**Hand-over note: slide stainer for a rental fleet**

I visited a firm that rents slide stainers to histology labs. It keeps the machines in its own books and pays for every repair. It wants 200 a year of a stainer that dips racks of slides into 20 reagent vessels, one after another.

**Work**
- Racks of 30 slides, 76 x 26 x 1 mm to ISO 8037. A wet rack with whatever carries it weighs up to 0.5 kg.
- At least four racks in process at once, and 300 ml of reagent a vessel.
- Any station to any other within 8 s, dripping time apart.
- Three stations rinse in running water.

**Site**
- Bench space 1,400 mm wide and 500 mm deep, with connections but without hoses. Cupboards hang 700 mm above the bench, and the machine must open beneath them.
- Two people carry it in: 65 kg at most, without reagents.
- Tap hose G 3/4, up to 4 bar. Waste runs off by gravity through a 20 mm hose.
- A blocked drain must not flood the lab, and used water must not reach the mains.
- External supply of 12 V, 36 W. A run must survive a power cut of 2 h.

**People**
- Xylene, alcohols and stains are in use all day, and most rooms have no exhaust duct. Vapour must be kept from the operator, who still wants to see the racks.
- Whatever opens must stay where it is let go, and opening it must stop the movement.
- People lean on the front edge: allow 100 N.

**Money**
- Works cost up to 3,500 euros each, and no more than 80,000 euros for all tooling.
- One technician with hand tools must reach drives, electronics and hose joints on site, and change single parts.

Processes and suppliers are open.

# The design

## Twenty vessels on a 500 mm bench

Thirty slides at 3.2 mm pitch take 29 x 3.2 + 1 = 94 mm, so a rack is 106 mm long. The well round it is about 47 x 122 x 65 mm inside, some 370 ml. The 300 ml and the glass (30 x 76 x 26 x 1 = 59 ml) fit below the ledges, and the tray above takes what the rack displaces. A vessel is then 53.2 mm wide and 178 long, and stands at a pitch of 54.

| Choice | Taken | Alternative | Why it loses |
|---|---|---|---|
| Stations | one row, 20 x 54 = 1,080 mm | ring | inner radius 1,080 / 2π = 172, outer 350: 700 mm deep |
| | | two rows | adds 178 mm to a depth of nearly 450 |
| Guide | low rail behind the row, under a roof | rail in the rear housing | a slot over 1 m long lets vapour in to the boards |
| Pick-up | fixed pins and a side step | powered gripper | another drive, and wires above the reagents |
| Access | three doors that swing up and lean on the top | one lid hinged at the rear | 383 mm of lid on a 352 mm housing: 735, over the 700 |
| Front | vacuum formed | injection moulded | a 1.2 m mould would use up the tooling money |

## Leaving a rack behind

Four racks in process means that the arm must let go. Each rack hangs from a steel hanger that can stand in notches at the vessel's ends. The arm has two pins with narrow necks. It lowers until the hanger stands, sinks about 10 mm more, steps 12 mm to the left and rises.

A carried rack must pass over parked hangers, whose tops are at z = 171. Raised by 131 mm, its underside is at 179.5, which leaves 8.5 mm.

The arm is 3 mm sheet, so the column's cover needs only a 5 mm slot. If the travel stalls against a caught hanger, 30 N push the front pin sideways, 184 mm from the slider. The section is 14 x 3: 30 x 184 / (14 x 3² / 6) = 263 MPa. Annealed 304 would stay bent, so the arm is spring-hard 301.

## Two drives

**Travel.** The stroke is 1,042 mm. A 20-tooth pulley of 3 mm pitch gives 60 mm a turn, so 300 mm/s needs 300 rpm. Carriage, column and load are about 2.1 kg. At 1 m/s² they need 2.1 N plus the drag of wipers and cable chain; the motor should give 18 N at speed (an estimate, to be tested). Two long blocks run on one 15 mm rail, screwed to an aluminium angle.

**Lift.** Arm and load weigh about 0.7 kg, or 6.9 N, against an estimated 30 N. The screw's lead is 8 mm, so 100 mm/s needs 750 rpm. Without friction the load turns the screw with 6.9 x 8 / 2π = 9 N mm. The motor's detent is about 12, so a brake is left out; this is to be tested.

**Time.** End to end is 1,026 / 300 + 0.3 = 3.7 s. Up and down add 2 x 131 / 100 = 2.6 s.

Both axes count steps from a light barrier and have no encoder.

## Water that must stay inside

All vessels stand in one welded stainless basin. Water enters three wash vessels from below and overflows into it. The floor falls 1 in 150 to a pipe of 17 mm bore. At the valve's limit of 2 l/min the water moves at 33,300 / 227 = 147 mm/s, which takes 147² / (2 x 9,810) = 1.1 mm of head; whether bends and friction still leave the level below the lower float has to be tried.

The basin would spill first at z = 95, through the driver holes in its ends. Two float switches at different heights, both below that level, let the controller shut the normally closed valve. Check valves sit in the inlet and in each wash spigot.

## Vapour, doors and a straight hood

Two 80 mm fans draw chamber air through a charcoal cassette and blow it out at the rear. The hood is tinted clear acrylic, which cements and bends cheaply. Glass would be heavier and could not be bent this way at this price.

Acrylic creeps, so a stainless tube 25 x 15 x 2 carries the top's front edge and the doors. The hood's four screws pass through steel sleeves that leave the acrylic a little room to move.

The centre door weighs about 1.3 kg, with its centre of mass 0.11 m from the hinge: 1.4 N m. Its two friction hinges should give 1.05 N m each, half as much again as the load; 0.75 each would leave only 0.1 for the cork's wear. Open, it leans on the top past its balance point. Each door's magnet keeps a reed switch closed. The three switches stand in series with the coil of a relay on the main board, so that any open door cuts the motors' current, even if the controller hangs.

## Power

12 V x 3 A = 36 W. Valve (5 W), fans (2.4), display (1), door relay (0.2) and charging (8.4 V x 1.2 A = 10) leave about 17 W for motors and logic. The battery holds 7.2 x 10.5 = 76 Wh, or 38 W for 2 h before the converter's loss.

## Materials and processes

At 200 machines a year, sheet metal is cut and folded without tools of its own. Only parts needed in thousands, 3,400 plain vessels and 1,000 racks, and the 600 wash vessels, earn injection moulds.

| Pieces | Material | Process |
|---|---|---|
| Floor (3 mm), walls, rear panel (2 mm) | steel DC01 | laser, folded where needed, powder coated |
| Basin, strips, deck | stainless 304, 1.5 mm | laser; basin and strips folded and welded |
| Fascia | ABS | vacuum formed, painted against xylene |
| Side covers, fascia ribs, panel strips | ABS plate | routed |
| Hood, hinge blocks | acrylic | routed, cemented |
| Doors | acrylic, 5 mm | laser, bent hot, annealed |
| Vessels | acetal | injection moulded, 1° draft |
| Racks | PBT-GF30 | injection moulded with end slides |
| Hangers; their wires | stainless 304; 301 | laser; wire bending |
| Carriage, slider, the column's foot, spine and cap | aluminium 6061 | milled |
| Beam | aluminium 6063 angle | sawn, drilled |
| Fittings, pins, bushes | stainless 303 | turned |

Polypropylene vessels would be cheaper but swell in xylene. Rear panel and chamber wall in 3 mm would add about 6 kg, so they stay at 2. Motors, rails, belt, lift screw, valve, fans, filter, battery and display are bought.

The column's wires run in a cable chain on the floor. They and the leads of panel and door switches pass through one grommet in the beam; those of the floats and the travel's light barrier go round its ends. The hoses stay in the rear housing.

## Building and repairing

Beam and column are built on the bench; the beam is screwed to the floor, and the column to its carriage. Side walls, chamber wall and rail cover follow, then the fittings, the basin with its pipes, the fascia, the boards and the rear panel. The hood goes on last.

Eight screws free the rear panel and bare boards, battery, valve and hose joints. Four free the hood; the rail cover, held by four more, then lifts out and bares belt, pulleys and the column's screws. Four screws in its face free the control panel, whose lead needs 100 mm to spare, not drawn yet; they hold in two strips bonded behind its seat. The valve is the awkward job: it has no room to turn, so the inlet fitting is screwed into it from outside.

## Check against the brief

| Target | Verdict |
|---|---|
| 20 stations, 30 slides a rack | met with 17 reagent and 3 wash vessels, if the brief's 20 include the rinses, which the firm has to confirm |
| 0.5 kg load | to be tested; the estimated drive forces leave a wide margin |
| Four racks at once | met: five racks with hangers |
| 300 ml | met: about 370 ml below the ledges |
| 8 s | to be tested with the drive forces; 6.3 s at the planned speeds, plus the lift's short ramps and a parked rack's side step |
| Three running rinses | three wash vessels are there; their flow is to be tested from the open tank, without the tap's pressure |
| 1,400 x 500 mm | met by the stainer itself: 1,232 over the fittings, and under 450 deep, which leaves 50 for the plugs at the rear; whether the open tank fits in as well is still to be shown |
| 700 mm above the bench | met: a door swings up to 591 |
| 65 kg | to be tested; estimate 58 kg with five loaded racks, but without the open tank |
| G 3/4, 4 bar; 20 mm drain | sizes met; pressure to be tested |
| No flooding | to be tested with a blocked drain. The floats watch only the basin, so the open tank must overflow into it, and what the tank holds must find room there after the valve has shut |
| No return to the mains | not met: there is no air gap, and EN 1717 trusts check valves alone only with harmless water. The tap must fill an open tank from above; its place, and its head or pump, have to be worked out |
| 12 V, 36 W | to be tested with both motors, and the tank's pump if it needs one, running while charging |
| 2 h without mains | to be tested; on the battery the converter gives 10.9 V x 2.5 A = 27 W at most |
| Vapour kept in | to be tested at breathing height. Xylene and alcohol vapour can also ignite: whether the fans keep it below the explosive limit at motors and switches, and what happens when they stop, must be worked out |
| View of the racks | met for a carried rack; of a dipped one only the hanger shows, which stays open until the firm says whether it is enough |
| Doors stay put | to be tested: with a reserve of half the load, each of the centre door's hinges needs 1.5 x 1.4 / 2 = 1.05 N m, and the springs are chosen for that. With 0.75 N m each, worn cork would let the door fall. Whether the acrylic blocks bear the springs' 230 N has to be tested |
| Opening stops movement | to be tested; reed switches only, and no emergency stop; a risk assessment must settle whether either may stay so. The switches cut the motors' current through a relay, without the controller; whether the detent then stops a sinking arm and holds it, and how far the carriage runs on, has to be tested. Both axes lose their count, so the controller has them find their light barriers again before the run goes on |
| 100 N on the front edge | to be tested midway between the ribs, which stand 388 mm apart there |
| Cost and tooling | not costed: prices for the parts, three moulds and the fascia's forming tool must first be set against 3,500 and 80,000 euros; served by the passive pick-up, the formed front and untooled sheet metal |
| Repair on site | access not shown for one technician: the rear panel faces the wall, and a way to turn some 58 kg alone, or to get in from above, is still needed. The hood's shell, the basin and the front are changed as whole units; times to be tested. The control panel is screwed to the front, since tape would make it part of that unit; whether the rest may stay whole is a question for the firm |

Two materials are compromises. Liquid xylene crazes acrylic, so splashes must be wiped off and the hood is a replaceable unit. Its vapour may do the same to bends, joints and hinge blocks under load: samples have to hang in it first, and if they craze, those parts need another material. Acetal dislikes strong acids, so acid alcohol needs a soak test.

The model below doesn't have the open tank and its air gap yet, and no machine goes out without them.

design.py (build123d, millimetres) builds the pieces and their assembly, and ends with product, the parts list, where each made piece names the folder of its shop programs. Its other words: bodies: what moves as one, the first standing still; joins: how the copies of a body hold; joints: a tree, each at 0 in the pose drawn; holds_by: the pair that keeps a setting, or hand, or load; stops: copies that meet at the end of a range; couples: gears, screws, belts and cables; followers: pushed along until they touch; cables: drawn only; order: each copy with the way it comes from, and how far; show: about six seconds of the product at work; in_place: wound, tied or threaded where it sits; yearly: how many are made in a year; spec: the ratings, loads, sizes and flows of such a product; drives: what moves each axis; tools: tool points with their payload; unit: two parts of one bought reducer or screw. Part 1 of 4:

FILE: design.py
"""Linear slide stainer: one arm dips racks of 30 slides into a row of 20 vessels, under a blue acrylic hood."""
from functools import cache
from math import atan2, cos, pi, radians, sin, tan

from build123d import *


LEFT, RIGHT, FRONT, BACK, DOWN, UP = (-1, 0, 0), (1, 0, 0), (0, -1, 0), (0, 1, 0), (0, 0, -1), (0, 0, 1)
SIDES = (-1, 1)
ABOVE, BELOW = (Align.CENTER, Align.CENTER, Align.MIN), (Align.CENTER, Align.CENTER, Align.MAX)
PITCH = {3: 0.5, 4: 0.7, 5: 0.8, 8: 1.25}  # ISO 261, coarse
CLEAR = {3: 3.4, 4: 4.5, 5: 5.5}  # ISO 273, medium
COUNTERSINK = 6.72  # ISO 10642, M3
CLINCH = {3: (4.2, 6.3, 1.5), 4: (5.4, 7.9, 2), 5: (6.4, 8.7, 2)}  # hole, body, height
WELD_NUT = (10.5, 14, 5.6)  # DIN 929, M8: hole, flats, height
GLUE_GAP = 0.3  # round a magnet in its laser-cut hole

# ---- Housing
LENGTH, HEIGHT, REAR = 1200, 368, 220
BASE_Z, HOUSING_Z = 120, 352
FLOOR_Z, FLOOR_T, FLOOR_LIP = 11, 3, 26
FLOOR_TOP = FLOOR_Z + FLOOR_T
WALL_T, COVER_T, SHEET_T = 2, 10, 1.5
SIDE_X = LENGTH / 2 - COVER_T
INNER_X = SIDE_X - WALL_T
SEAM_Y, WALL_Y, BACK_Y = -150, 138, REAR - WALL_T
POST_Y, POST_Z, BAND_Z = 128, 320, 136  # upright of the side cover, and the side wall's top inside the hood
ROOF_Y, ROOF_Z, ROOF_TOP, WALL_FOOT = 100, 114, 129.5, 119  # the rail cover, and the chamber wall's lower edge behind it
ROOF_L, ROOF_FIXINGS = 1168, [(s * x, WALL_Y - WALL_T, 124) for s in SIDES for x in (330, 525)]
FEET = [(s * 500, y, FLOOR_TOP) for s in SIDES for y in (-120, 196)]
FLOOR_FIXINGS = [(-120, 29), (0, 29), (110, 29)]  # y, z on a side wall
WALL_FIXINGS = [(152, 165), (152, 300)]
COVER_FIXINGS = [(-107, 100), (60, 95), (190, 160), (190, 295)]
COVER_R, COVER_PILOT, HEAD_ROOM = 2, (2.3, 8.2), (10, 5)  # round edge; diameter and depth
HOOD_FIXINGS = [(112, 129), (178, 338)]
REAR_FIXINGS = [(x, BACK_Y, z) for z in (29, HOUSING_Z - 12) for x in (-480, -160, 160, 480)]

# ---- Fascia and control panel
FASCIA_T, FASCIA_DRAFT, BOW, SEAM = 2.7, 2, 35, 0.3
SHOULDER_Y, CREASE, BELLY, CHIN = -167, (-186, 104), (-189, 60), (-177, -4)  # y, z at the ends; the middle is BOW further out
LAMP_X, LAMP, LAMP_TILT, LAMP_Y, LAMP_Z = 467, (34, 8), 25, -183, 110.6
STRUT_T, STRUT_BACK, STRUT_GAP, STRUT_PILOT = 12, SEAM_Y - 1, 0.4, (3.3, 15)  # the gap is the adhesive's
FASCIA_STRUT, MIDDLE_STRUT, PANEL_STRUT = (540, (-157, -172)), (375, (-157, -184)), (200, (-157, -196))  # x of a pair of ribs, and y of each one's two screws
STRUT_FIXINGS = [(s * x, y, FLOOR_TOP) for x, screws in (FASCIA_STRUT, MIDDLE_STRUT, PANEL_STRUT) for s in SIDES for y in screws]
PANEL_TILT = 29
PANEL_OUT = (0, -cos(radians(PANEL_TILT)), sin(radians(PANEL_TILT)))
PANEL = Plane((0, -209.5, 21), x_dir=RIGHT, z_dir=PANEL_OUT)
SHIELD = ((150, 81), 90, (142, 42), (115, 0), -3)  # top corner, crown, waist, bottom corner, sag
RECESS_FLOOR, RECESS_R = ((150.5, 81.5), 90.5, (142.5, 42), (115.5, -0.5), -3.5), 2.5
RECESS_MOUTH, RECESS_RUN = ((178, 104), 122, (178, 34), (141, -26), -30), 60
OVERLAY_T, KEY_RISE, KEY_SLOPE, KEY_WEB = 0.28, 0.6, 45, 1.5  # the film, a key's emboss, and the free film round it
SCREEN, SCREEN_V = (102, 56), 45.5
COVER_GLASS, DISPLAY, GLASS_GAP = (108, 62), (114, 72, 5), 0.2
LEFT_KEYS = [(u, v, 20, 9) for v in (63, 43) for u in (-116.5, -89)]  # centre, width, height
RIGHT_KEYS = [(101, 64.5, 20, 9), (101, 29.5, 20, 9), (81, 47, 9, 20), (121, 47, 9, 20), (101, 47, 21, 17), (71, 23.5, 20, 9)]
PANEL_POSTS = [(-68, 72), (68, 72), (-102, 22), (102, 15), (-133, 53), (128, 68)]
PANEL_POST_H, TACT_H, BOARD_T = 10, 10.5, 1.6  # the posts keep the header's tails 1.7 off the display's back
PANEL_FIXINGS = [(s * u, v) for s in SIDES for u, v in ((145.9, 70), (123.7, 15))]  # along the middle of the seat's 6 mm lip
PANEL_HOLE, PANEL_STRIP_T = 3.2, 10

# ---- Row of stations
STATIONS, STATION_PITCH, FIRST_X, ROW_Y = 20, 54, -547, -52
STATION_X = [FIRST_X + k * STATION_PITCH for k in range(STATIONS)]
WASH_X = [STATION_X[k] for k in (5, 7, 9)]
REAGENT_X = [x for x in STATION_X if x not in WASH_X]
PARKED_X = [STATION_X[k] for k in (1, 5, 13, 19)]
ARM_X, RAISED = STATION_X[9], 131
VESSEL_Z, VESSEL, VESSEL_T, VESSEL_DRAFT = 46, (53.2, 178, 83), 2, 1
WELL_L, LEDGE_H, KEEL, TAB_H = 128, 65, (26, 170, 5), 10
KEEL_LEAD_IN, KEEL_SEAT = (2, 3), (26.4, 171)  # wide and high; the notches that take the keel
NOTCH_H, NOTCH_W, NOTCH_GUIDE = 82, (2.2, 2.3), 6  # width at the foot and at the top of the length that holds the hanger upright
NOTCH_BEVEL, SHUT_OFF = 0.1, 4  # the bevel on the notch's outer edges, at its foot; the lean of mould steel that shuts on steel
OVERFLOW_D, OVERFLOW_Y, SOCKET = 14, 73.5, (20, 16, 9)
RACK_Z, RACK, RACK_END_T, RACK_BAR, RACK_DRAFT = 48.5, (30, 106, 68), 2.8, (3, 8), 0.6
RACK_TOOTH, RACK_LEDGE, RACK_LEDGE_Z, RACK_NOTCH = (1.8, 3.5), (4.5, 2.5), 62, (2.1, 54.8)  # wide and deep; proud and thick; wide, and y of its floor
RACK_BARS = [(-1, 58), (-1, 32), (1, 46), (1, 21)]  # side and height of the underside
RACK_GAP, RACK_SEAT, RACK_LUG, HOOK_Z = 27, 5, (49, 35), 51
RACK_LEVELS = [(-10, 12, 0), (12, 30.5, RACK_GAP / 2), (30.5, 43, -RACK_GAP / 2), (43, 56, RACK_GAP / 2), (56, 80, -RACK_GAP / 2)]  # from, to, and x of the mould's parting; its steps lean by SHUT_OFF
SLIDES, SLIDE, SLIDE_PITCH = 30, (26, 1, 76), 3.2  # ISO 8037
HANGER_Z, HANGER_T, HANGER_H, HANGER_TOP, HANGER_FOOT = VESSEL_Z + NOTCH_H, 2, 43, 86, 97
HANGER_LUG = (VESSEL[1] / 2 - VESSEL_T - 0.5, 5)  # its root, just inside the vessel's end wall, and its depth
WIRE_D, WIRE_Y, WIRE_TOP, WIRE_BEND, WIRE_TIP, CLIP, CLIP_Z = 2, 57, 36, 3, 50, 16, 30
WIRE_KINK_Z, WIRE_KINK_R, WIRE_LEAN, WIRE_PRELOAD = 16, 30, 2, 2  # off the rack it leans so many degrees further; it presses with 7 N
PICK_Y, PICK_Z, PICK_FOOT, PICK_W, PIN_NECK = 76, 27, 8, 10, 3

# ---- Basin and water
BASIN_L, BASIN_W, BASIN_LIP_Z = 1158, 190, 125
BASIN_Z, BASIN_FALL = 29.2, 1 / 150  # its underside at the drain, and the floor's fall toward there
BASIN_FRONT, BASIN_REAR = ROW_Y - BASIN_W / 2, ROW_Y + BASIN_W / 2
STRIP_Z, STRIP_L, STRIP_X, STRIP_W = VESSEL_Z + LEDGE_H, 1138, FIRST_X + STATIONS * STATION_PITCH / 2, 28
STRIP_PINS, STRIP_PIN_D = [(x, -10) for x in (-500, 0, 500)], 4  # along and below a strip's top
BASIN_EAR, BASIN_FOOT, DRIVER_WAY = (112, 8), 20, 10  # an ear's hole from the row, and its edge round it
BASIN_FIXINGS = [(s * 568, ROW_Y + a * BASIN_EAR[0], FLOOR_TOP) for s in SIDES for a in SIDES]
BLANK_X, BLANK_HOLE = (508, 577), (561, 80)
BLANK_FIXINGS = [(STRIP_X + BLANK_HOLE[0], ROW_Y + s * BLANK_HOLE[1], STRIP_Z) for s in SIDES]
FLOATS = [((545, ROW_Y + 30, STRIP_Z), 68), ((545, ROW_Y - 30, STRIP_Z), 50)]  # place and stem
FITTING_Y, INLET_Z, DRAIN_Z = 190, 90, 39.5
FITTINGS = [(FITTING_Y, INLET_Z), (FITTING_Y, DRAIN_Z)]
FITTING_COLLAR, FITTING_FLANGE = (34, COVER_T + 0.2), (38, 3)  # diameter and length, from the side wall's outer face outward
FITTING_NECK, FITTING_PLAY, FITTING_HOLE = (30, 25, WALL_T - 0.2), 0.3, FITTING_COLLAR[0] + 0.5  # diameter, flats and length; its play in the wall; the cover's hole
FLANGE_TOP, SHANK_END = FITTING_COLLAR[1] + FITTING_FLANGE[1], -16
TAP_THREAD, VALVE_THREAD, BULKHEAD = (26.44, 1.814), (13.16, 1.337), (24, 1.5)  # G 3/4, G 1/4, M24 x 1.5
PIPE_FLANKS = 55  # ISO 228
TAP_RELIEF, BULKHEAD_RELIEF, VALVE_RELIEF = (FLANGE_TOP, FLANGE_TOP + 3, 23.6), (-4.3, -FITTING_NECK[2], 21.6), (SHANK_END - 2.5, SHANK_END, 11.2)  # from, to, diameter
INLET_ENDS, INLET_BORE, INLET_CHECK, DRAIN_ENDS = (-33, 31), 6, (15, 17.5), (-35, 40)
CIRCLIP, CIRCLIP_GROOVE = (12, 1, 3), (INLET_ENDS[1] - 3.1, INLET_ENDS[1] - 2, 15.7)  # DIN 472, 15: inside, thickness and gap; from, to, diameter
CHECK_SEAT = CIRCLIP_GROOVE[0] - INLET_CHECK[1] - 0.1
VALVE_X, VALVE_L, VALVE_NUT = -566, 40, (17, 5)
DRAIN_X, DRAIN_BEND, DRAIN_D, DRAIN_BORE, DRAIN_HOSE, STUB_Y = -528, 25, 20, 17, 26, (BASIN_REAR - SHEET_T, 164)
FEED_X, FEED_Y, FEED_Z, FEED_BEND, FEED_BORE, FEED_HOSE = STATION_X[6], 205, 28, 30, 6, 10
MANIFOLD, MANIFOLD_HOLE, MANIFOLD_TOP = (244, 25, 10), 6, 27
MANIFOLD_AT = (WASH_X[1], ROW_Y, MANIFOLD_TOP - MANIFOLD[2] / 2)
SPIGOT_HOLES, PIPE_HOLE = [(x - WASH_X[1], 0, MANIFOLD[2] / 2) for x in WASH_X], (FEED_X - WASH_X[1], MANIFOLD[1] / 2, 0)
SPIGOT_TIP, SPIGOT_THREAD, SPIGOT_CHECK, CHECK_Z, WATER_BORE = 18, (10, 1, 5.2), 8, 1, 4  # the thread: size, pitch, depth
CHECK_HEAD_Z = SPIGOT_TIP - 3.5
PIPE_D, PIPE_BEND, PIPE_JOGGLE = 6, 18, (60, 100)
BARB_AT, BARB_TIP, BARB_COLLAR, BARB_SOCKET, BARB_CREST = (FEED_X, 144, FEED_Z), 25, (10, 7), (6.1, 3), 6.8
RING_GROOVE, BARB_WAIST = (13.5, 15.5, 13.6), (BARB_COLLAR[1], 19, FEED_BORE)  # from, to, diameter
PIPE_PATH = [(FEED_X, ROW_Y + PIPE_HOLE[1] - SHEET_T, MANIFOLD_AT[2]), (FEED_X, PIPE_JOGGLE[0], MANIFOLD_AT[2]), (FEED_X, PIPE_JOGGLE[1], FEED_Z), (FEED_X, BARB_AT[1] + BARB_SOCKET[1], FEED_Z)]

# ---- Extraction
GRILLE, GRILLE_Z, GRILLE_HOLE, GRILLE_PITCH, GRILLE_COUNT = (330, 112), 186, 9.7, 12.5, (24, 7)
PULL_X, PULL, PULL_T = 149, (13, 87, 7), 1
PULL_STUDS = [(s * (PULL_X + 4.5), WALL_Y - SHEET_T, GRILLE_Z + z) for s in SIDES for z in (-38, 38)]  # their nuts stand in the duct's corners and locate the grille
DUCT, DUCT_Y, FILTER, FILTER_SEAL = (318, 88), 190, (312, 32, 82), (4.5, 15)
FILTER_Y = DUCT_Y - 12 - FILTER[1] / 2
BAR_MAGNET, GRILLE_MAGNETS = (40, 5, 2), [(a * 110, GRILLE_Z + b * 50) for a in SIDES for b in SIDES]
FAN, FAN_HOLES, FANS_X = (80, 25), 71.5, (-70, 70)
FAN_FIXINGS = [(x + a * FAN_HOLES / 2, DUCT_Y, GRILLE_Z + b * FAN_HOLES / 2) for x in FANS_X for a in SIDES for b in SIDES]

# ---- Hood and doors
HINGE_Y, HINGE_Z = -102, 353
TOP_T, END_T, DOOR_T, BLOCK_T = 6, 8, 5, 10
DOOR_R, DOOR_LIP, DOOR_SLOPE, DOOR_Y, DOOR_Z, DOOR_OPEN = HEIGHT - HINGE_Z, 17, 28, -163, 123, 176
KNEE_Z = HINGE_Z - (HINGE_Y - DOOR_Y) / tan(radians(DOOR_SLOPE)) + DOOR_R / sin(radians(DOOR_SLOPE))
LEAN = radians(DOOR_OPEN + DOOR_SLOPE - 180)
TOP_R = 2
TOP_Y = HINGE_Y + (DOOR_R + TOP_R + (DOOR_R - TOP_R) * sin(LEAN)) / cos(LEAN) - TOP_R  # the open door leans on this round edge
BAR_Y, BAR_H = HINGE_Y + 26, 22
SPLIT_X, DOOR_GAP = 344.5, 1.5
BAR_FIXINGS, BAR_HOLE = [(x, BAR_Y, HEIGHT - TOP_T - BAR_H / 2) for x in (-290, 0, 290)], 4  # the holes let the acrylic grow along the steel
STIFFENER, STIFFENER_T, SEAT = (2 * SIDE_X - 2, 15, 25), 2, (25, 20)
STIFFENER_AT = (0, BAR_Y + BLOCK_T + STIFFENER[1] / 2, HEIGHT - TOP_T - STIFFENER[2] / 2)
SLEEVE, SLEEVE_FLANGE, SLEEVE_HOLE = (6, 4.2, END_T + 0.3), (12, 1), 6.5  # outside, bore and length
ROUTED_R, CORNER_RELIEF = 2.5, 5  # inside corners of routed acrylic, and the relief that squares one
TOP_CORNER = (TOP_Y + CORNER_RELIEF / 3, HEIGHT - TOP_T + CORNER_RELIEF / 3)
BUSH_D, BUSH_L, BUSH_BORE, BUSH_COLLAR, BUSH_LEAD_IN = 10, 11.8, 4.2, (16, 1), 0.5
FRICTION_WASHER, DISC_SPRING, SPRING_PACK = (20, 10.2, 1.6), (12, 4.2, 0.5), (3, 2.1)  # the pack: discs in series, and its fitted length
NYLON_T = {3: 0.5, 4: 0.8}
HINGE_GAP = BUSH_COLLAR[1] + 0.4
CENTRE_PIVOT = SPLIT_X - BLOCK_T / 2 - HINGE_GAP  # faces of the doors' blocks
SIDE_PIVOTS = (SPLIT_X + BLOCK_T / 2 + HINGE_GAP, SIDE_X - BLOCK_T - HINGE_GAP)
SIDE_DOOR_X = (SPLIT_X + SIDE_X) / 2
HANDLE, HANDLE_Z, CENTRE_HANDLE_L, SIDE_HANDLE_L = (14, 8), 146, 676, 232
CENTRE_HANDLE_HOLES, SIDE_HANDLE_HOLES, HANDLE_THREAD = (-287, 0, 287), (-62, 62), (3, 8)
MAGNET_Z, CENTRE_MAGNET_X, SIDE_MAGNET_X = 130, 265, 357
REED, REED_Y = (7, 16, 3.5), -157.5  # under the ledge, each parallel to its door's magnet
REED_Z = BASE_Z - (SEAM_Y - REED_Y) * tan(radians(FASCIA_DRAFT)) - FASCIA_T - 0.2
REEDS = [(x, REED_Y, REED_Z) for x in (-SIDE_MAGNET_X, CENTRE_MAGNET_X, SIDE_MAGNET_X)]

# ---- Travel axis
TRAVEL = (FIRST_X - 13, STATION_X[-1] + 3)  # from buffer to buffer; the arm steps 12 to the left to leave a hanger
BEAM_Y, BEAM, BEAM_T, BEAM_L = WALL_Y + WALL_T, (40, 120), 6, 1160
BEAM_BACK = BEAM_Y + BEAM_T
BEAM_FIXINGS = [(x, BEAM_Y + 27, FLOOR_TOP + BEAM_T) for x in (-470, -250, 0, 230, 480)]
ROOF_THREADS = [(x, BEAM_BACK, z) for x, _, z in ROOF_FIXINGS]
RAIL_Z = 69
RAIL_15 = dict(width=15, high=10, pitch=40, sink=4.5, block=(32, 58.8, 16), gap=4, holes=(25, 25), thread=4)  # MGN15H
RAIL_HOLES = [(k * RAIL_15["pitch"], BEAM_Y, RAIL_Z) for k in range(-14, 15)]
BELT_Y, BELT_Z, BELT_W, BELT_ROOM, BELT_T, BELT_PITCH, PULLEY_TEETH = 133, 99, 9, 10, 1.3, 3, 20  # HTD 3M
PULLEY_D, PULLEY_FLANGE, MOTOR_X, IDLER_X, IDLER_L = 18.3, 22, 559, -560, 11.6
AXLE_TAIL, AXLE_COLLAR, AXLE_THREAD, IDLER_WEB = -24, 14, (3, 6.5), 11
AXLE_NECK, AXLE_SPACER = (8, 6, 5.5), (12, 5.3, 10)  # diameter, flats and length; outside, bore and length
JACK_BLOCK, JACK_X, JACK_L = (12, 10, 30), IDLER_X + 20, 25
JACK_FIXINGS, JACK_AXIS = [(JACK_X, BEAM_BACK, BELT_Z + s * 9.5) for s in SIDES], (BEAM_BACK + JACK_BLOCK[1] / 2, BELT_Z)
NEMA, NEMA_HOLES, NEMA_PILOT, NEMA_SHAFT = 42, 31, 22, (5, 24)  # NEMA 17
TRAVEL_MOTOR_L, LIFT_MOTOR_L, NEMA_SEAT = 48, 34, NEMA_PILOT + 0.1
NEMA_SQUARE = [(a * NEMA_HOLES / 2, b * NEMA_HOLES / 2) for a in SIDES for b in SIDES]
TRAVEL_MOTOR_HOLES = [(MOTOR_X + a, BEAM_Y, BELT_Z + b) for a, b in NEMA_SQUARE]
CARRIAGE_X, CARRIAGE_T = (-20, 98), 8
CARRIAGE_Y = BEAM_Y - RAIL_15["block"][2] - CARRIAGE_T
SHELF_T, CLAMP_X, CLAMP_L, CLAMP_H = 3, 47, 16, 7
SHELF_Z = BELT_Z - PULLEY_D / 2 - BELT_T - SHELF_T
BLOCKS_X = (CARRIAGE_X[0] + RAIL_15["block"][1] / 2, CARRIAGE_X[1] - RAIL_15["block"][1] / 2)
BLOCK_HOLES = [(x + a * RAIL_15["holes"][1] / 2, CARRIAGE_Y, RAIL_Z + b * RAIL_15["holes"][0] / 2) for x in BLOCKS_X for a in SIDES for b in SIDES]
CLAMP_HOLES = [(CLAMP_X + s * 3.5, CARRIAGE_Y + CARRIAGE_T / 2, SHELF_Z) for s in SIDES]
BLOCK_SINK, CLAMP_THREAD, JAW = (6, 3.3), (3, 7), (BELT_Y - BELT_W / 2 - 0.3, BELT_Y + BELT_W / 2 + 0.5)
CLAMP_TEETH, TOOTH_GROOVE = [CLAMP_X + k * BELT_PITCH for k in range(-2, 3)], (2, 1.3)
FIN = dict(tip=-22, root=-15, thick=2)
BUFFER, BUFFER_AT = (8, 8, 6), (CARRIAGE_Y + 3, RAIL_Z)
HOME_AT, SENSOR_HOLES, SENSOR_BASE = (CARRIAGE_Y + CARRIAGE_T - 1, 94), 19, 3
HOME_HOLES = [(HOME_AT[0] + s * SENSOR_HOLES / 2, HOME_AT[1]) for s in SIDES]
CHAIN_Y, CHAIN_D, CHAIN_END, CHAIN_X, CHAIN_HEAD_X = 70, 11, (12, 16, 15), 6, 54
CHAIN_FIXINGS = [(CHAIN_X, CHAIN_Y + s * 12, FLOOR_TOP) for s in SIDES]
WIRE_WAY, WIRE_WAY_D, TENSION_SLOT = (-20, 35), 22, (10, AXLE_NECK[1] + 0.2)
BEAM_WAYS = {"the motor's pilot": (MOTOR_X, BELT_Z, NEMA_SEAT), "the grommet": (*WIRE_WAY, WIRE_WAY_D),
             "the drain pipe": (DRAIN_X, DRAIN_Z, DRAIN_D + 2), "the feed pipe's barb": (FEED_X, FEED_Z, BARB_COLLAR[0] + 2)}  # x, z, diameter

# ---- Column and lift axis, about the middle of the station served
LIFT = (-142, 2)  # from stop to stop; the hanger is set down at -131, and the pins are free of it from -140
COLUMN_X, COLUMN_Y, COLUMN_T, SLOT = (-20, 28), (54, 87), 1, (5, 140)
FOOT_Z, FOOT_T, FOOT_X, FOOT_Y = 100, 8, (-20, 36), 47
FOOT_TOP = FOOT_Z + FOOT_T
SPINE_Y, SPINE_T, SPINE_TOP, CAP_T = 79, 6, 338, 8
SCREW_X, SCREW_Y, SCREW_LEAD, GUIDE_X = 14.5, 68, 8, -7.5
RAIL_9 = dict(width=9, high=6.5, pitch=20, sink=3.5, block=(20, 39.9, 10), gap=2, holes=(15, 16), thread=3)  # MGN9H
SLIDER_Z, SLIDER_H, SLIDER_Y, SLIDER_T = 300, 40, 56.5, 3.5
GUIDE_Z = [SLIDER_Z + end + s * RAIL_9["block"][1] / 2 for s, end in zip(SIDES, LIFT)]
GUIDE_FACE = SPINE_Y - RAIL_9["block"][2]
GUIDE_HOLES = [(GUIDE_X, SPINE_Y, sum(GUIDE_Z) / 2 + k * RAIL_9["pitch"]) for k in range(-4, 5)]
STOP_SLEEVE = (8, 4.2, 6)
LIFT_STOPS = [(GUIDE_X + 7, SPINE_Y, z + s * STOP_SLEEVE[0] / 2) for s, z in zip(SIDES, GUIDE_Z)]  # in the way of the block's flank
FOOT_HOLES = [(x, CARRIAGE_Y + CARRIAGE_T / 2, FOOT_TOP) for x in (-4, 12, 28)]
FOOT_DOWELS = [(x, CARRIAGE_Y + CARRIAGE_T / 2, FOOT_Z) for x in (5, 19)]
FOOT_THREAD, FOOT_SINK, MOTOR_SINK, DOWEL = (4, 10), (8, 2.4), (6, 4), dict(hole=2.98, slip=3.03, sunk=6)
LIFT_MOTOR_HOLES = [(SCREW_X + a, SCREW_Y + b, FOOT_TOP) for a, b in NEMA_SQUARE]
UPSTAND = (22, 10, 22)
SPINE_HOLES = [(SCREW_X + s * 5.5, SPINE_Y + SPINE_T, FOOT_TOP + 14) for s in SIDES]
CAP_HOLES = [(x, SPINE_Y + SPINE_T / 2, SPINE_TOP) for x in (-13, 21)]
CASE_HOLES = [[(x - s * COLUMN_T, SPINE_Y + SPINE_T / 2, z) for z in (FOOT_TOP + 22, 318)] for s, x in zip(SIDES, COLUMN_X)]
CAP_THREAD, CASE_THREAD, NUT_THREAD, ARM_THREAD = (3, 7), (3, 6), (3, 5.5), (3, 6)
THRUST, THRUST_SEAT, THRUST_SHOULDER = (16, 5, 5), 15.99, 12  # bearing 625
KEEPERS = [(SCREW_X + 11.5 * cos(radians(a)), SCREW_Y + 11.5 * sin(radians(a)), SPINE_TOP + CAP_T) for a in (180, 315)]
SLIDER_X = (GUIDE_X - RAIL_9["block"][0] / 2 - 0.8, GUIDE_X + RAIL_9["block"][0] / 2 + 0.2, COLUMN_X[1] - COLUMN_T - 0.5)  # left end, step, right end
SLIDER_FIN_TOP, SLIDER_ACCESS, NUT_SEAT = SPINE_TOP - 7, 6, 10.3
SLIDER_HOLES = [(GUIDE_X + a * RAIL_9["holes"][0] / 2, GUIDE_FACE - SLIDER_T, SLIDER_Z + b * RAIL_9["holes"][1] / 2) for a in SIDES for b in SIDES]
NUT_HOLES = [(SCREW_X + s * 8, SCREW_Y, SLIDER_Z + SLIDER_H / 2) for s in SIDES]
NUT_FLANGE, COUPLING, COUPLING_Z = (22, 10.5, 3.5), (19, 25), FOOT_TOP + 3
TOP_SENSOR = (13, SPINE_Y - 3.3, SPINE_TOP)
TOP_SENSOR_HOLES = [(TOP_SENSOR[0] + s * SENSOR_HOLES / 2, *TOP_SENSOR[1:]) for s in SIDES]
SENSOR_WIRE, SENSOR_WIRE_D, FOOT_WIRE, FOOT_WIRE_D = (8.5, 331), 6, (-10, 94), 8
ARM_T, ARM_Z, LOBE_R = 3, (295, 309), 7
ARM_HOLES = [(GUIDE_X, SLIDER_Y + 4, SLIDER_Z + s * 15) for s in SIDES]
ARM_PINS = [(GUIDE_X, ROW_Y + s * PICK_Y, HANGER_Z + RAISED + PICK_Z) for s in SIDES]
PIN_TAIL, PIN_BOSS, PIN_DISC, PIN_HEAD, PIN_POINT = -8, 9, (20, 2), (7.6, 0.8), (3, 2.3)  # a pair: diameter and length
PIN_GROOVE = (-GUIDE_X - HANGER_T / 2 - 0.1, -GUIDE_X + HANGER_T / 2 + 0.1, PIN_NECK)
PIN_CONE = (PIN_HEAD[0] - PIN_NECK) / 2  # how far off its station a hanger may stand and still slide into the neck
BRACKET_T, BRACKET_HOLES = 3, [(x, 101, FOOT_Z) for x in (12, 28)]
CHAIN_HEAD_HOLES = [(CHAIN_HEAD_X, y, FOOT_Z - BRACKET_T) for _, y, _ in CHAIN_FIXINGS]
CHAIN_LOW, CHAIN_HIGH = FLOOR_TOP + CHAIN_END[2] / 2, FOOT_Z - BRACKET_T - CHAIN_END[2] / 2

# ---- Electrics
TRAY_X, TRAY_Z = (195, 520), (114, 262)
TRAY_FIXINGS = [(x, BEAM_BACK, 124) for x in (220, 360, 500)]
BOARD_Y, BOARD_Z = BEAM_BACK + 10, 200
MAIN_BOARD, MAIN_X, POWER_BOARD, POWER_X = (210, 96), 402, (84, 96), 246
MAIN_HOLES = [(u, s * 43) for u in (-100, 0, 100) for s in SIDES]
POWER_HOLES = [(a * 37, b * 43) for a in SIDES for b in SIDES]
DOOR_RELAY, DOOR_RELAY_V = (20.5, 7.2, 15.3), 15  # on the main board, above the plugs
PLUG_V = -33
JST = {"PH": dict(pitch=2, ends=1.9, wide=4.5, header=6, high=8, grams=0.15),  # high: with the plug in; grams: of one way
       "XH": dict(pitch=2.5, ends=2.4, wide=5.75, header=7, high=10, grams=0.3),
       "VH": dict(pitch=3.96, ends=0, wide=8.5, header=10.9, high=16.5, grams=0.8, drill=1.7)}
# Place along the board, series and ways. On the main board only leads of one kind have the same plug: switches, light barriers, motors, fans
MAIN_PLUGS = {"travel motor": (-88, "PH", 4), "low float": (-74, "XH", 2), "high float": (-64, "XH", 2), "USB": (-51, "PH", 5), "lift motor": (-36, "PH", 4),
              "lift home": (-22, "XH", 3), "panel": (-2, "XH", 8), "right door": (16, "XH", 2), "centre door": (26, "XH", 2), "left door": (36, "XH", 2),
              "travel home": (47, "XH", 3), "valve": (58, "PH", 3), "right fan": (68, "PH", 2), "left fan": (78, "PH", 2), "supply": (90, "XH", 4)}
POWER_PLUGS = {"supply": (-25, "XH", 4), "battery": (-8, "XH", 5), "switch": (8, "XH", 2), "inlet": (24, "VH", 2)}  # each fits only its own header
PANEL_PLUG, PANEL_HEADER, DISPLAY_PLUG = (WIRE_WAY[0], 30), MAIN_PLUGS["panel"][1:], (-68, 48)
BATTERY, BATTERY_X, STRAP_Z = (112, 20, 68), 330, 54
STRAP_FIXINGS = [(BATTERY_X + s * (BATTERY[0] / 2 + 11), BEAM_BACK, STRAP_Z) for s in SIDES]
JACK_AT, ROCKER_AT, USB_AT = (190, REAR, 70), (238, REAR, 70), (453, REAR, 70)
USB_HOLES = [(USB_AT[0] + s * 14.5, REAR, USB_AT[2]) for s in SIDES]


# ======== Modelling aids
def on(points, way, lift=0):
    """Places at the points, their z along way, lifted along it."""
    return [Plane(Vector(p) + Vector(way) * lift, z_dir=way).location for p in points]


def side_points(side, x, places):
    return [(side * x, y, z) for y, z in places]


def bore(points, way, d, depth, lift=0):
    """Round holes, sunk from a face that looks along way."""
    with Locations(*on(points, way, lift)):
        Cylinder(d / 2, depth, align=BELOW, mode=Mode.SUBTRACT)


def tapped(points, way, size, depth):
    """Blind threads, with the tap drill three pitches deeper."""
    bore(points, way, size, depth)
    bore(points, way, size - PITCH[size], depth + 3 * PITCH[size])


def countersunk(points, way, depth):
    """Clearance holes for M3 countersunk screws."""
    bore(points, way, CLEAR[3], depth)
    with Locations(*on(points, way)):
        Cone(0, COUNTERSINK / 2, COUNTERSINK / 2, align=BELOW, mode=Mode.SUBTRACT)


def block(x, y, z, mode=Mode.ADD):
    """A box between two values on each axis."""
    with Locations((sum(x) / 2, sum(y) / 2, sum(z) / 2)):
        Box(abs(x[1] - x[0]), abs(y[1] - y[0]), abs(z[1] - z[0]), mode=mode)


def outline(plane, corners):
    """A polygon; a corner's third number is its radius."""
    with BuildSketch() as sketch:
        with BuildLine():
            Polyline(*[c[:2] for c in corners], close=True)
        make_face()
        for u, v, radius in (c for c in corners if len(c) > 2):
            fillet(sketch.vertices().sort_by_distance((u, v, 0))[0], radius)
    return plane * sketch.sketch


def both_halves(half):
    """The corners of a symmetric outline, from those of its right half."""
    return half + [(-c[0], *c[1:]) for c in half[::-1] if c[0]]


def folded(plane, path, t, radius=None):
    """The section of a bent sheet: path is one face, and the metal lies t to its left."""
    ways = [atan2(b[1] - a[1], b[0] - a[0]) for a, b in zip(path, path[1:])]
    near, far = [], []
    for (u, v), before, after in zip(path, ways[:1] + ways, ways + ways[-1:]):
        turn = (after - before + pi) % (2 * pi) - pi
        reach, middle, r = t / cos(turn / 2), before + turn / 2, radius or t
        near.append((u, v, r + t * (turn > 0)) if turn else (u, v))
        across = (u - reach * sin(middle), v + reach * cos(middle))
        far.append((*across, r + t * (turn < 0)) if turn else across)
    return outline(plane, near + far[::-1])


def across_x(x):
    """The sketch plane (y, z) at x."""
    return Plane.YZ.offset(x)


def across_y(y):
    """The sketch plane (x, z) at y."""
    return Plane.XZ.offset(-y)


def across_z(z):
    """The sketch plane (x, y) at z."""
    return Plane.XY.offset(z)


def turned(profile, mode=Mode.ADD):
    """A body of revolution about z, from (radius, z) corners."""
    revolve(outline(Plane.XZ, profile), Axis.Z, mode=mode)


def tube(outer, inner, z0, z1):
    turned([(inner / 2, z0), (outer / 2, z0), (outer / 2, z1), (inner / 2, z1)])


def groove(z0, z1, d):
    turned([(d / 2, z0), (d, z0), (d, z1), (d / 2, z1)], Mode.SUBTRACT)


def double_d(plane, d, flats):
    """A circle with two flats, which lie along the plane's first axis."""
    with BuildSketch() as sketch:
        Circle(d / 2)
        Rectangle(2 * d, flats, mode=Mode.INTERSECT)
    return plane * sketch.sketch


def hexagon(flats, z, height, mode=Mode.ADD):
    with BuildSketch(across_z(z)) as sketch:
        RegularPolygon(flats / 2, 6, major_radius=False)
    extrude(sketch.sketch, height, mode=mode)


def tapering(size, radius, top, bottom, mode=Mode.ADD):
    """A rounded prism that narrows downward by the vessel's draft; its width holds at the vessel's rim."""
    grown = 2 * (top - VESSEL[2]) * tan(radians(VESSEL_DRAFT))
    with BuildSketch(Plane((0, 0, top), x_dir=RIGHT, z_dir=DOWN)) as sketch:
        RectangleRounded(size[0] + grown, size[1] + grown, radius)
    extrude(sketch.sketch, top - bottom, taper=VESSEL_DRAFT, mode=mode)


# ======== Housing
def make_floor():
    """Bowed like the fascia, and turned up for the side walls and the rear panel."""
    flat_x, flat_y, top = INNER_X - 2 * FLOOR_T, BACK_Y - 2 * FLOOR_T, FLOOR_Z + FLOOR_LIP
    with BuildPart() as floor:
        with BuildSketch(across_z(FLOOR_Z)):
            with BuildLine():
                Polyline((-flat_x, -176), (-flat_x, flat_y), (flat_x, flat_y), (flat_x, -176))
                ThreePointArc((flat_x, -176), (0, -174 - BOW), (-flat_x, -176))
            make_face()
        extrude(amount=FLOOR_T)
        extrude(folded(across_y(-140), [(-INNER_X, top), (-INNER_X, FLOOR_Z), (INNER_X, FLOOR_Z), (INNER_X, top)], FLOOR_T), 270, BACK)
        extrude(folded(across_x(0), [(BEAM_Y, FLOOR_Z), (BACK_Y, FLOOR_Z), (BACK_Y, top)], FLOOR_T), flat_x - 6, both=True)
        for s in SIDES:
            bore(side_points(s, INNER_X, FLOOR_FIXINGS), (s, 0, 0), CLINCH[4][0], FLOOR_T)
        bore(REAR_FIXINGS[:4], BACK, CLINCH[4][0], FLOOR_T)
        bore(FEET, UP, WELD_NUT[0], FLOOR_T)
        bore(BEAM_FIXINGS, UP, CLINCH[5][0], FLOOR_T, lift=-BEAM_T)
        bore(BASIN_FIXINGS, UP, CLINCH[4][0], FLOOR_T)
        bore(STRUT_FIXINGS, UP, CLEAR[4], FLOOR_T)
        bore(CHAIN_FIXINGS, UP, 3, FLOOR_T)
    return floor.part


def side_wall(side):
    """Ties floor and chamber wall together and carries the hood; the left one takes the water fittings."""
    way = (side, 0, 0)
    with BuildPart() as wall:
        extrude(outline(across_x(side * INNER_X), [(SEAM_Y, FLOOR_Z), (BACK_Y, FLOOR_Z), (BACK_Y, HOUSING_Z), (POST_Y, HOUSING_Z, 3),
                                                   (POST_Y, BAND_Z, 3), (SEAM_Y, BAND_Z, 5)]), WALL_T, way)
        bore(side_points(side, SIDE_X, FLOOR_FIXINGS + WALL_FIXINGS), way, CLEAR[4], WALL_T)
        bore(side_points(side, SIDE_X, COVER_FIXINGS), way, CLEAR[3], WALL_T)
        bore(side_points(side, SIDE_X, HOOD_FIXINGS), way, CLINCH[4][0], WALL_T)
        bore(side_points(side, SIDE_X, [BUFFER_AT] + HOME_HOLES * (side < 0)), way, CLINCH[3][0], WALL_T)
        for at in side_points(side, SIDE_X, FITTINGS * (side < 0)):  # keyed to the fittings' necks
            extrude(double_d(Plane(at, x_dir=BACK, z_dir=way), FITTING_NECK[0] + FITTING_PLAY, FITTING_NECK[1] + FITTING_PLAY), -WALL_T, mode=Mode.SUBTRACT)
    return wall.part


def make_left_wall():
    return side_wall(-1)


def make_right_wall():
    return side_wall(1)


def cover_pockets(side):
    return side_points(side, SIDE_X, FLOOR_FIXINGS + WALL_FIXINGS + [BUFFER_AT] + HOME_HOLES * (side < 0))


def side_cover(side):
    """The smooth cheek of the base, pocketed inside for the side wall's screws and nuts."""
    way, inward = (side, 0, 0), (-side, 0, 0)
    with BuildPart() as cover:
        extrude(outline(across_x(side * SIDE_X), [(SEAM_Y, FLOOR_Z), (REAR, FLOOR_Z, 4), (REAR, POST_Z, 3), (POST_Y, POST_Z, 3),
                                                  (POST_Y, BASE_Z, 4), (SEAM_Y, BASE_Z)]), COVER_T, way)
        face = cover.faces().sort_by(Axis((0, 0, 0), way))[-1]
        fillet([e for e in face.edges() if e.center().Y > SEAM_Y + 1], COVER_R)
        bore(cover_pockets(side), inward, *HEAD_ROOM)
        bore(side_points(side, SIDE_X, COVER_FIXINGS), inward, *COVER_PILOT)
        if side < 0:
            bore(side_points(side, SIDE_X, FITTINGS), inward, FITTING_HOLE, COVER_T)
    return cover.part


def make_left_cover():
    return side_cover(-1)


def make_right_cover():
    return side_cover(1)


def make_chamber_wall():
    """Wall and top of the rear housing in one sheet."""
    back, ear, flat_x = WALL_Y + WALL_T, (142, WALL_FIXINGS[1][1] + 12), INNER_X - 2 * WALL_T
    with BuildPart() as wall:
        extrude(folded(across_x(0), [(back, WALL_FOOT), (back, HOUSING_Z - WALL_T), (BACK_Y - WALL_T, HOUSING_Z - WALL_T), (BACK_Y - WALL_T, HOUSING_Z - 20)], WALL_T),
                INNER_X - 0.5, both=True)
        for s in SIDES:
            block((s * flat_x, s * INNER_X), (WALL_Y, back), (WALL_FOOT, ear[1] + 3), Mode.SUBTRACT)
        extrude(folded(across_z(ear[0]), [(-INNER_X, WALL_Y + 23), (-INNER_X, WALL_Y), (INNER_X, WALL_Y), (INNER_X, WALL_Y + 23)], WALL_T), ear[1] - ear[0], UP)
        with BuildSketch(across_y(WALL_Y)):
            with Locations((0, GRILLE_Z)):
                RectangleRounded(*DUCT, 0.5)
            with Locations(*GRILLE_MAGNETS):
                Rectangle(BAR_MAGNET[0] + GLUE_GAP, BAR_MAGNET[1] + GLUE_GAP)
        extrude(amount=-WALL_T, mode=Mode.SUBTRACT)
        bore(REAR_FIXINGS[4:], BACK, CLINCH[4][0], WALL_T)
        bore(ROOF_FIXINGS, FRONT, CLEAR[3], 2 * WALL_T)
        for s in SIDES:
            bore(side_points(s, INNER_X, WALL_FIXINGS), (s, 0, 0), CLINCH[4][0], WALL_T)
    return wall.part


def make_rail_cover():
    """Roofs the rail against splashes. With the hood off it lifts out behind the column, and bares belt, pulleys and the column's screws."""
    with BuildPart() as cover:
        extrude(folded(Plane.YZ, [(ROOF_Y, ROOF_Z - WALL_T), (WALL_Y, ROOF_Z - WALL_T), (WALL_Y, ROOF_TOP)], WALL_T), ROOF_L / 2, both=True)
        countersunk(ROOF_FIXINGS, FRONT, WALL_T)
    return cover.part


def rear_vents():
    with BuildSketch(across_y(REAR), mode=Mode.PRIVATE) as vents:
        with Locations(*[(x, GRILLE_Z) for x in FANS_X], (MAIN_X, 280)):
            with GridLocations(40, 8, 2, 9):
                SlotOverall(36, 5)
    return vents.sketch


def make_rear_panel():
    """Slotted for the two fans and for the boards."""
    with BuildPart() as panel:
        with BuildSketch(across_y(REAR)):
            with Locations((0, (FLOOR_Z + HOUSING_Z) / 2)):
                Rectangle(2 * SIDE_X - 1, HOUSING_Z - FLOOR_Z)
            with Locations(ROCKER_AT[::2]):
                Rectangle(19.2, 12.9, mode=Mode.SUBTRACT)
            with Locations(USB_AT[::2]):
                RectangleRounded(13, 12, 1, mode=Mode.SUBTRACT)  # USB type B
        extrude(amount=WALL_T)
        extrude(rear_vents(), WALL_T, mode=Mode.SUBTRACT)
        bore(REAR_FIXINGS, BACK, CLEAR[4], WALL_T, lift=WALL_T)
        bore(USB_HOLES, BACK, CLEAR[3], WALL_T)
        bore([JACK_AT], BACK, 8.2, WALL_T)
    return panel.part


# ======== Fascia and control panel
def shield(plane, sizes, radius, inset=0):
    """The control panel's outline: four arcs with rounded corners."""
    top, crown, waist, foot, sag = sizes
    with BuildSketch() as sketch:
        with BuildLine():
            ThreePointArc((-top[0], top[1]), (0, crown), top)
            ThreePointArc((-foot[0], foot[1]), (0, sag), foot)
            mirror(ThreePointArc(top, waist, foot), Plane.YZ)
        make_face()
        if inset:
            offset(amount=-inset, kind=Kind.INTERSECTION)
        fillet(sketch.vertices(), radius)
    return plane * sketch.sketch.face()


def fascia_section(x, wall):
    bow, lean = BOW * (1 - (2 * x / LENGTH) ** 2), tan(radians(FASCIA_DRAFT))
    crease, belly, chin = [(y - bow, z) for y, z in (CREASE, BELLY, CHIN)]
    with BuildSketch() as sketch:
        with BuildLine():
            Polyline(chin, (SEAM_Y + 20, chin[1]), (SEAM_Y + 20, BASE_Z + 20 * lean), (SHOULDER_Y, BASE_Z - (SEAM_Y - SHOULDER_Y) * lean), crease)
            ThreePointArc(crease, belly, chin)
        make_face()
        if wall:
            offset(amount=-wall, kind=Kind.INTERSECTION)
        fillet([v for v in sketch.vertices() if v.Y > BELLY[1] and v.X < SEAM_Y], 8 - wall)
    return across_x(x) * sketch.sketch.face()


@cache
def fascia_body(wall):
    """The bowed front with the panel's flared recess, wall inside the outer skin; it runs on past the trim lines."""
    half, lean = LENGTH / 2 - wall, tan(radians(FASCIA_DRAFT))
    mouth = Plane(PANEL.origin + Vector(FRONT) * RECESS_RUN, x_dir=RIGHT, z_dir=PANEL_OUT)
    with BuildPart(mode=Mode.PRIVATE) as recess:
        loft([shield(PANEL.offset(RECESS_R), RECESS_FLOOR, 4), shield(mouth, RECESS_MOUTH, 16)])
        offset(amount=RECESS_R + wall)
    with BuildPart() as body:
        loft([fascia_section(k * (LENGTH / 4 + 10), wall) for k in range(-2, 3)])
        extrude(outline(across_z(-10), both_halves([(half - 90 * lean, SEAM_Y - 90), (half + 30 * lean, SEAM_Y + 30)])), 150, UP, mode=Mode.INTERSECT)
        fillet([e for e in body.edges() if abs(e.center().X) > SIDE_X and e.center().Y < SEAM_Y + 15 and e.center().Z > 5], 2.8 if wall else 5)
        add(recess.part, mode=Mode.SUBTRACT)
        fillet(body.edges(Select.NEW), wall or 5)
    return body.part


def panel_window():
    return shield(PANEL, SHIELD, 6, inset=6)


def lamp_recesses():
    """The floors of the two shallow fields under the side doors."""
    with BuildSketch(Plane((0, LAMP_Y, LAMP_Z), x_dir=RIGHT, z_dir=(0, -sin(radians(LAMP_TILT)), cos(radians(LAMP_TILT))))) as floors:
        with GridLocations(2 * LAMP_X, 0, 2, 1):
            RectangleRounded(*LAMP, 2.2)
    return floors.sketch


def make_fascia():
    with BuildPart() as fascia:
        add(fascia_body(0))
        add(fascia_body(FASCIA_T), mode=Mode.SUBTRACT)
        split(bisect_by=across_z(FLOOR_Z))
        split(bisect_by=across_y(SEAM_Y - SEAM))
        extrude(panel_window(), FASCIA_T + 1, both=True, mode=Mode.SUBTRACT)
        extrude(lamp_recesses(), 4, mode=Mode.SUBTRACT)
        bore([PANEL.from_local_coords((u, v, 0)) for u, v in PANEL_FIXINGS], PANEL_OUT, PANEL_HOLE, FASCIA_T + 1)
    return fascia.part


def strut(x, screws):
    """A rib that fills the fascia's section: bonded to ledge and front, and held to the floor by two screws."""
    with BuildPart() as rib:
        extrude(Pos(-x - STRUT_T, 0, 0) * fascia_section(x + STRUT_T / 2, FASCIA_T + STRUT_GAP), STRUT_T, RIGHT)
        split(bisect_by=across_z(FLOOR_TOP))
        split(bisect_by=across_y(STRUT_BACK))
        bore([(0, y, FLOOR_TOP) for y in screws], DOWN, *STRUT_PILOT)
    return rib.part


def make_fascia_strut():
    return strut(*FASCIA_STRUT)


def make_middle_strut():
    return strut(*MIDDLE_STRUT)


def make_panel_strut():
    return strut(*PANEL_STRUT)


def make_panel_strip():
    """Bonded behind one side of the control panel's seat, it takes two of the panel's screws; turned over, it fits the other side."""
    with BuildPart() as strip:
        extrude(shield(Plane.XY, SHIELD, 4), PANEL_STRIP_T / 2, both=True)
        extrude(shield(Plane.XY, SHIELD, 6, inset=6), PANEL_STRIP_T, both=True, mode=Mode.SUBTRACT)
        block((100, 160), (9, 75), (-PANEL_STRIP_T, PANEL_STRIP_T), Mode.INTERSECT)
        bore([(u, v, PANEL_STRIP_T / 2) for u, v in PANEL_FIXINGS if u > 0], UP, COVER_PILOT[0], PANEL_STRIP_T)
    return strip.part


def key_shapes(plane, grow=0):
    with BuildSketch(plane) as sketch:
        for u, v, wide, high in LEFT_KEYS + RIGHT_KEYS:
            with Locations((u, v)):
                RectangleRounded(wide + 2 * grow, high + 2 * grow, 4 + grow)
    return sketch.sketch


def screen_shape(size, radius):
    with BuildSketch() as sketch:
        with Locations((0, SCREEN_V)):
            RectangleRounded(*size, radius)
    return sketch.sketch


def make_panel_plate():
    with BuildPart() as plate:
        extrude(shield(Plane.XY, SHIELD, 4), SHEET_T, UP)
        extrude(key_shapes(Plane.XY, KEY_WEB), SHEET_T, mode=Mode.SUBTRACT)
        extrude(screen_shape([size + 2 * GLASS_GAP for size in COVER_GLASS], 1), SHEET_T, mode=Mode.SUBTRACT)
        bore([(u, v, 0) for u, v in PANEL_POSTS], DOWN, CLINCH[3][0], SHEET_T)
        bore([(u, v, 0) for u, v in PANEL_FIXINGS], DOWN, PANEL_HOLE, SHEET_T)
    return plate.part


def key_pillows(under=False):
    """The emboss of all keys, on the film's face or under it."""
    plane, inset = (Plane.XY, OVERLAY_T * tan(radians(90 - KEY_SLOPE) / 2)) if under else (across_z(OVERLAY_T), 0)
    return extrude(key_shapes(plane, -inset), KEY_RISE, taper=KEY_SLOPE, mode=Mode.PRIVATE)


def make_overlay():
    """One wipe-clean film with the ten keys embossed in it; its adhesive seals it to the plate, and all round the screen to the display's glass."""
    with BuildPart() as overlay:
        extrude(shield(Plane.XY, SHIELD, 4), OVERLAY_T, UP)
        extrude(screen_shape(SCREEN, 1.5), OVERLAY_T, mode=Mode.SUBTRACT)
        bore([(u, v, 0) for u, v in PANEL_FIXINGS], DOWN, PANEL_HOLE, OVERLAY_T)
        add(key_pillows())
        add(key_pillows(under=True), mode=Mode.SUBTRACT)
    return overlay.part


def make_panel_board():
    with BuildPart() as board:
        extrude(shield(Plane.XY, SHIELD, 6, inset=7), BOARD_T, UP)
        bore([(u, v, 0) for u, v in PANEL_POSTS], DOWN, 3.2, BOARD_T)
    return board.part


# ======== Vessels, racks and hangers
@cache
def vessel_body(wall, top):
    """The well, the tray above it and the keel between them, wall inside the outer skin."""
    with BuildPart() as body:
        tapering((KEEL[0] - 2 * wall, KEEL[1] - 2 * wall), 4 - wall, LEDGE_H + wall, LEDGE_H - KEEL[2] + wall)
        sole = body.faces().sort_by(Axis.Z)[0]
        chamfer(sole.edges(), *[size * (1 - wall / 4) for size in KEEL_LEAD_IN], reference=sole)
        tapering((VESSEL[0] - 2 * wall, VESSEL[1] - 2 * wall), 3.5 - wall, top, LEDGE_H + wall)
        tapering((VESSEL[0] - 2 * wall, WELL_L - 2 * wall), 6 - wall, LEDGE_H + wall, wall)
        fillet(body.edges().group_by(Axis.Z)[0], 3.5 - wall)
    return body.part


def rim_room(wide, long, notch=()):
    """The room above the rim and its tabs, where the mould parts; notch is what lies below the vee between them."""
    rim, top = VESSEL[2], VESSEL[2] + TAB_H
    tabs = [*notch, (NOTCH_W[1] / 2, NOTCH_H + NOTCH_GUIDE), (5.5, top), (15.5, top), (22.5, rim), (wide, rim), (wide, top + 25)]
    return extrude(outline(Plane.XZ, both_halves(tabs)), long, both=True, mode=Mode.PRIVATE)

def notch_bevels():
    """Two tapered square pins of the core, a corner in each notch. They bevel its outer edges, more toward the top, and leave the inner half of the wall to hold the hanger."""
    with BuildSketch(across_z(NOTCH_H), mode=Mode.PRIVATE) as feet:
        with GridLocations(0, VESSEL[1], 1, 2):
            RegularPolygon(NOTCH_W[0] / 2 + NOTCH_BEVEL, 4)
    return extrude(feet.sketch, VESSEL[2] + TAB_H - NOTCH_H, taper=-SHUT_OFF, mode=Mode.PRIVATE)


def vessel_shell():
    top = VESSEL[2] + TAB_H
    add(vessel_body(0, top + 2))
    add(vessel_body(VESSEL_T, top + 3), mode=Mode.SUBTRACT)
    add(rim_room(VESSEL[0], VESSEL[1], [(NOTCH_W[0] / 2, NOTCH_H)]), mode=Mode.SUBTRACT)
    add(notch_bevels(), mode=Mode.SUBTRACT)


def make_vessel():
    """300 ml; it hangs by its ledges, and the notches between its tabs take the hanger."""
    with BuildPart() as vessel:
        vessel_shell()
    return vessel.part


def make_wash_vessel():
    """Water comes in through the socket underneath and leaves by the hole in the rear ledge."""
    with BuildPart() as vessel:
        vessel_shell()
        Cone(SOCKET[0] / 2 - 0.15, SOCKET[0] / 2, SOCKET[2], align=BELOW)
        turned([(0, -SOCKET[2]), (SOCKET[1] / 2 + 0.5, -SOCKET[2]), (SOCKET[1] / 2, 1 - SOCKET[2]), (SOCKET[1] / 2, VESSEL_T), (0, VESSEL_T)], Mode.SUBTRACT)
        bore([(0, OVERFLOW_Y, LEDGE_H)], UP, OVERFLOW_D, KEEL[2])
    return vessel.part


def rack_level(k, left, right, long):
    """One level of the rack, from left to right. Its floor and roof lean so that the steel which reaches across tapers to its tip."""
    low, high, parting = RACK_LEVELS[k]
    below, above = RACK_LEVELS[max(k - 1, 0)][2], RACK_LEVELS[min(k + 1, len(RACK_LEVELS) - 1)][2]
    floor, roof = [tan(radians(SHUT_OFF)) * ((b > a) - (b < a)) for a, b in ((below, parting), (parting, above))]
    corners = [(left, low + floor * left), (right, low + floor * right), (right, high + roof * right), (left, high + roof * left)]
    return extrude(outline(Plane.XZ, corners), long, both=True, mode=Mode.PRIVATE)


def rack_room(k, wide):
    """The room between the rack's ends at one level; it opens both ways from where the mould parts."""
    half, draft, parting = RACK[1] / 2 - RACK_END_T, tan(radians(RACK_DRAFT)), RACK_LEVELS[k][2]
    edge = [(x, half + abs(x - parting) * draft) for x in (-wide, parting, wide)]
    plan = extrude(outline(Plane.XY, edge + [(x, -y) for x, y in edge[::-1]]), 2 * RACK[2], both=True, mode=Mode.PRIVATE)
    return plan & rack_level(k, -wide, wide, RACK[1])


def make_rack():
    """Two gabled ends, a rail and four side bars, staggered for the mould; the upper bars and the rail are toothed for 30 slides, 25 to 26 wide.
    Each wire holds its end twice, in the ledge's notch and by its toe in the hole, so that the rack can't swing on the hanger."""
    wide, long, high = RACK[0] / 2, RACK[1] / 2, RACK[2]
    inner, outer = RACK_GAP / 2, RACK_GAP / 2 + RACK_BAR[0]
    gable = [(-wide, 0), (-10, 0), (-8, 2), (8, 2), (10, 0), (wide, 0), (wide, RACK_LUG[1]), (outer, RACK_LUG[1]), (outer, RACK_LUG[1] + 3), (wide, RACK_LUG[1] + 3), (wide, 54),
             (1, high), (-wide + 1, high), (-wide, high - 2), (-wide, RACK_LUG[0] + 3), (-outer, RACK_LUG[0] + 3), (-outer, RACK_LUG[0]), (-wide, RACK_LUG[0])]
    (proud, thick), high_end, low_end = RACK_LEDGE, (2, RACK_LEDGE_Z), (13, RACK_LEDGE_Z - 11)
    ledge = [(1 - wide, RACK_LEDGE_Z), high_end, low_end, (low_end[0] - 1.8, low_end[1] - 1.8), (high_end[0] - 1, RACK_LEDGE_Z - thick), (1 - wide, RACK_LEDGE_Z - thick)]
    with BuildPart() as rack:
        extrude(outline(Plane.XZ, gable), long, both=True)
        add([rack_room(k, 2 * wide) for k in range(len(RACK_LEVELS))], mode=Mode.SUBTRACT)
        for s, z in RACK_BARS:
            top = z + RACK_BAR[1]
            extrude(outline(Plane.XZ, [(s * inner, z), (s * outer, z + 0.2), (s * outer, top - 0.2), (s * inner, top)]), long, both=True)
        for s, z in RACK_BARS[::2]:
            with BuildSketch(Plane((s * inner, 0, z + RACK_BAR[1] / 2), x_dir=BACK, z_dir=(-s, 0, 0))):
                with GridLocations(SLIDE_PITCH, 0, SLIDES + 1, 1):
                    Rectangle(RACK_TOOTH[0], RACK_BAR[1] - 1)
            extrude(amount=RACK_TOOTH[1], taper=3)
        with Locations((0, 0, 2)):
            Box(5, RACK[1] - 2, RACK_SEAT - 2, align=ABOVE)
            with Locations((0, 0, RACK_SEAT - 2)), GridLocations(0, SLIDE_PITCH, 1, SLIDES + 1):
                Box(4, 1.6, 2, align=ABOVE)
        for s in SIDES:
            extrude(outline(across_y(s * long), both_halves([(9, 6), (9, 46), (0, 56)])), 0.6, (0, -s, 0), mode=Mode.SUBTRACT)
            bore([(0, s * long, HOOK_Z)], (0, s, 0), WIRE_D + 0.1, RACK_END_T + 1)
            face = outline(across_y(s * long), ledge).face()
            extrude(face if face.normal_at().Y * s > 0 else -face, proud, taper=1)
            block((-RACK_NOTCH[0] / 2, RACK_NOTCH[0] / 2), (s * RACK_NOTCH[1], s * (long + proud)), (RACK_LEDGE_Z - thick, RACK_LEDGE_Z), Mode.SUBTRACT)
    return rack.part


def make_slides():
    with BuildPart() as slides:
        with GridLocations(0, SLIDE_PITCH, 1, SLIDES):
            Box(*SLIDE, align=ABOVE)
    return slides.part


def make_hanger():
    """The arm's pins enter the wide part of the two slots and lift by their narrow tops; a sloping lug under each foot centres it in the vessel."""
    slit, (root, deep) = (WIRE_D + 0.1) / 2, HANGER_LUG
    half = [(WIRE_Y - WIRE_D, 10), (WIRE_Y - slit, CLIP_Z - CLIP / 2), (WIRE_Y - slit, WIRE_TOP), (WIRE_Y + slit, WIRE_TOP), (WIRE_Y + slit, CLIP_Z - CLIP / 2), (WIRE_Y + WIRE_D, 10), (62, 10, 2),
            (66.5, -deep, 2), (root - deep, -deep, 2), (root, 0), (HANGER_FOOT, 0, 1.5), (HANGER_TOP, HANGER_H, 6)]
    neck = PIN_NECK / 2 + 0.1
    with BuildPart() as hanger:
        with BuildSketch(Plane.YZ):
            add(outline(Plane.XY, both_halves(half)))
            with Locations((0, 25)):
                RectangleRounded(62, 18, 3, mode=Mode.SUBTRACT)
            with GridLocations(2 * PICK_Y, 0, 2, 1):
                add(outline(Plane.XY, both_halves([(PICK_W / 2, PICK_FOOT, 3), (PICK_W / 2, 20), (neck, PICK_Z - 3), (neck, PICK_Z + PIN_NECK / 2, neck - 0.1)])), mode=Mode.SUBTRACT)
        extrude(amount=HANGER_T / 2, both=True)
    return hanger.part


def make_hanger_wire():
    """Tacked at its top end only. Below the clips it leans inward and presses on the rack's ledge; a thumb springs it out to let the rack's end over its toe."""
    toe = RACK_Z + HOOK_Z - HANGER_Z
    heel = (toe - WIRE_KINK_Z) * tan(radians(WIRE_LEAN))
    with BuildPart() as wire:
        with BuildLine():
            FilletPolyline((0, 0, WIRE_TOP), (0, 0, WIRE_KINK_Z), (0, heel, toe), (0, WIRE_TIP - WIRE_Y, toe), radius=(WIRE_KINK_R, WIRE_BEND))
        with BuildSketch(across_z(WIRE_TOP)):
            Circle(WIRE_D / 2)
        sweep()
    return wire.part
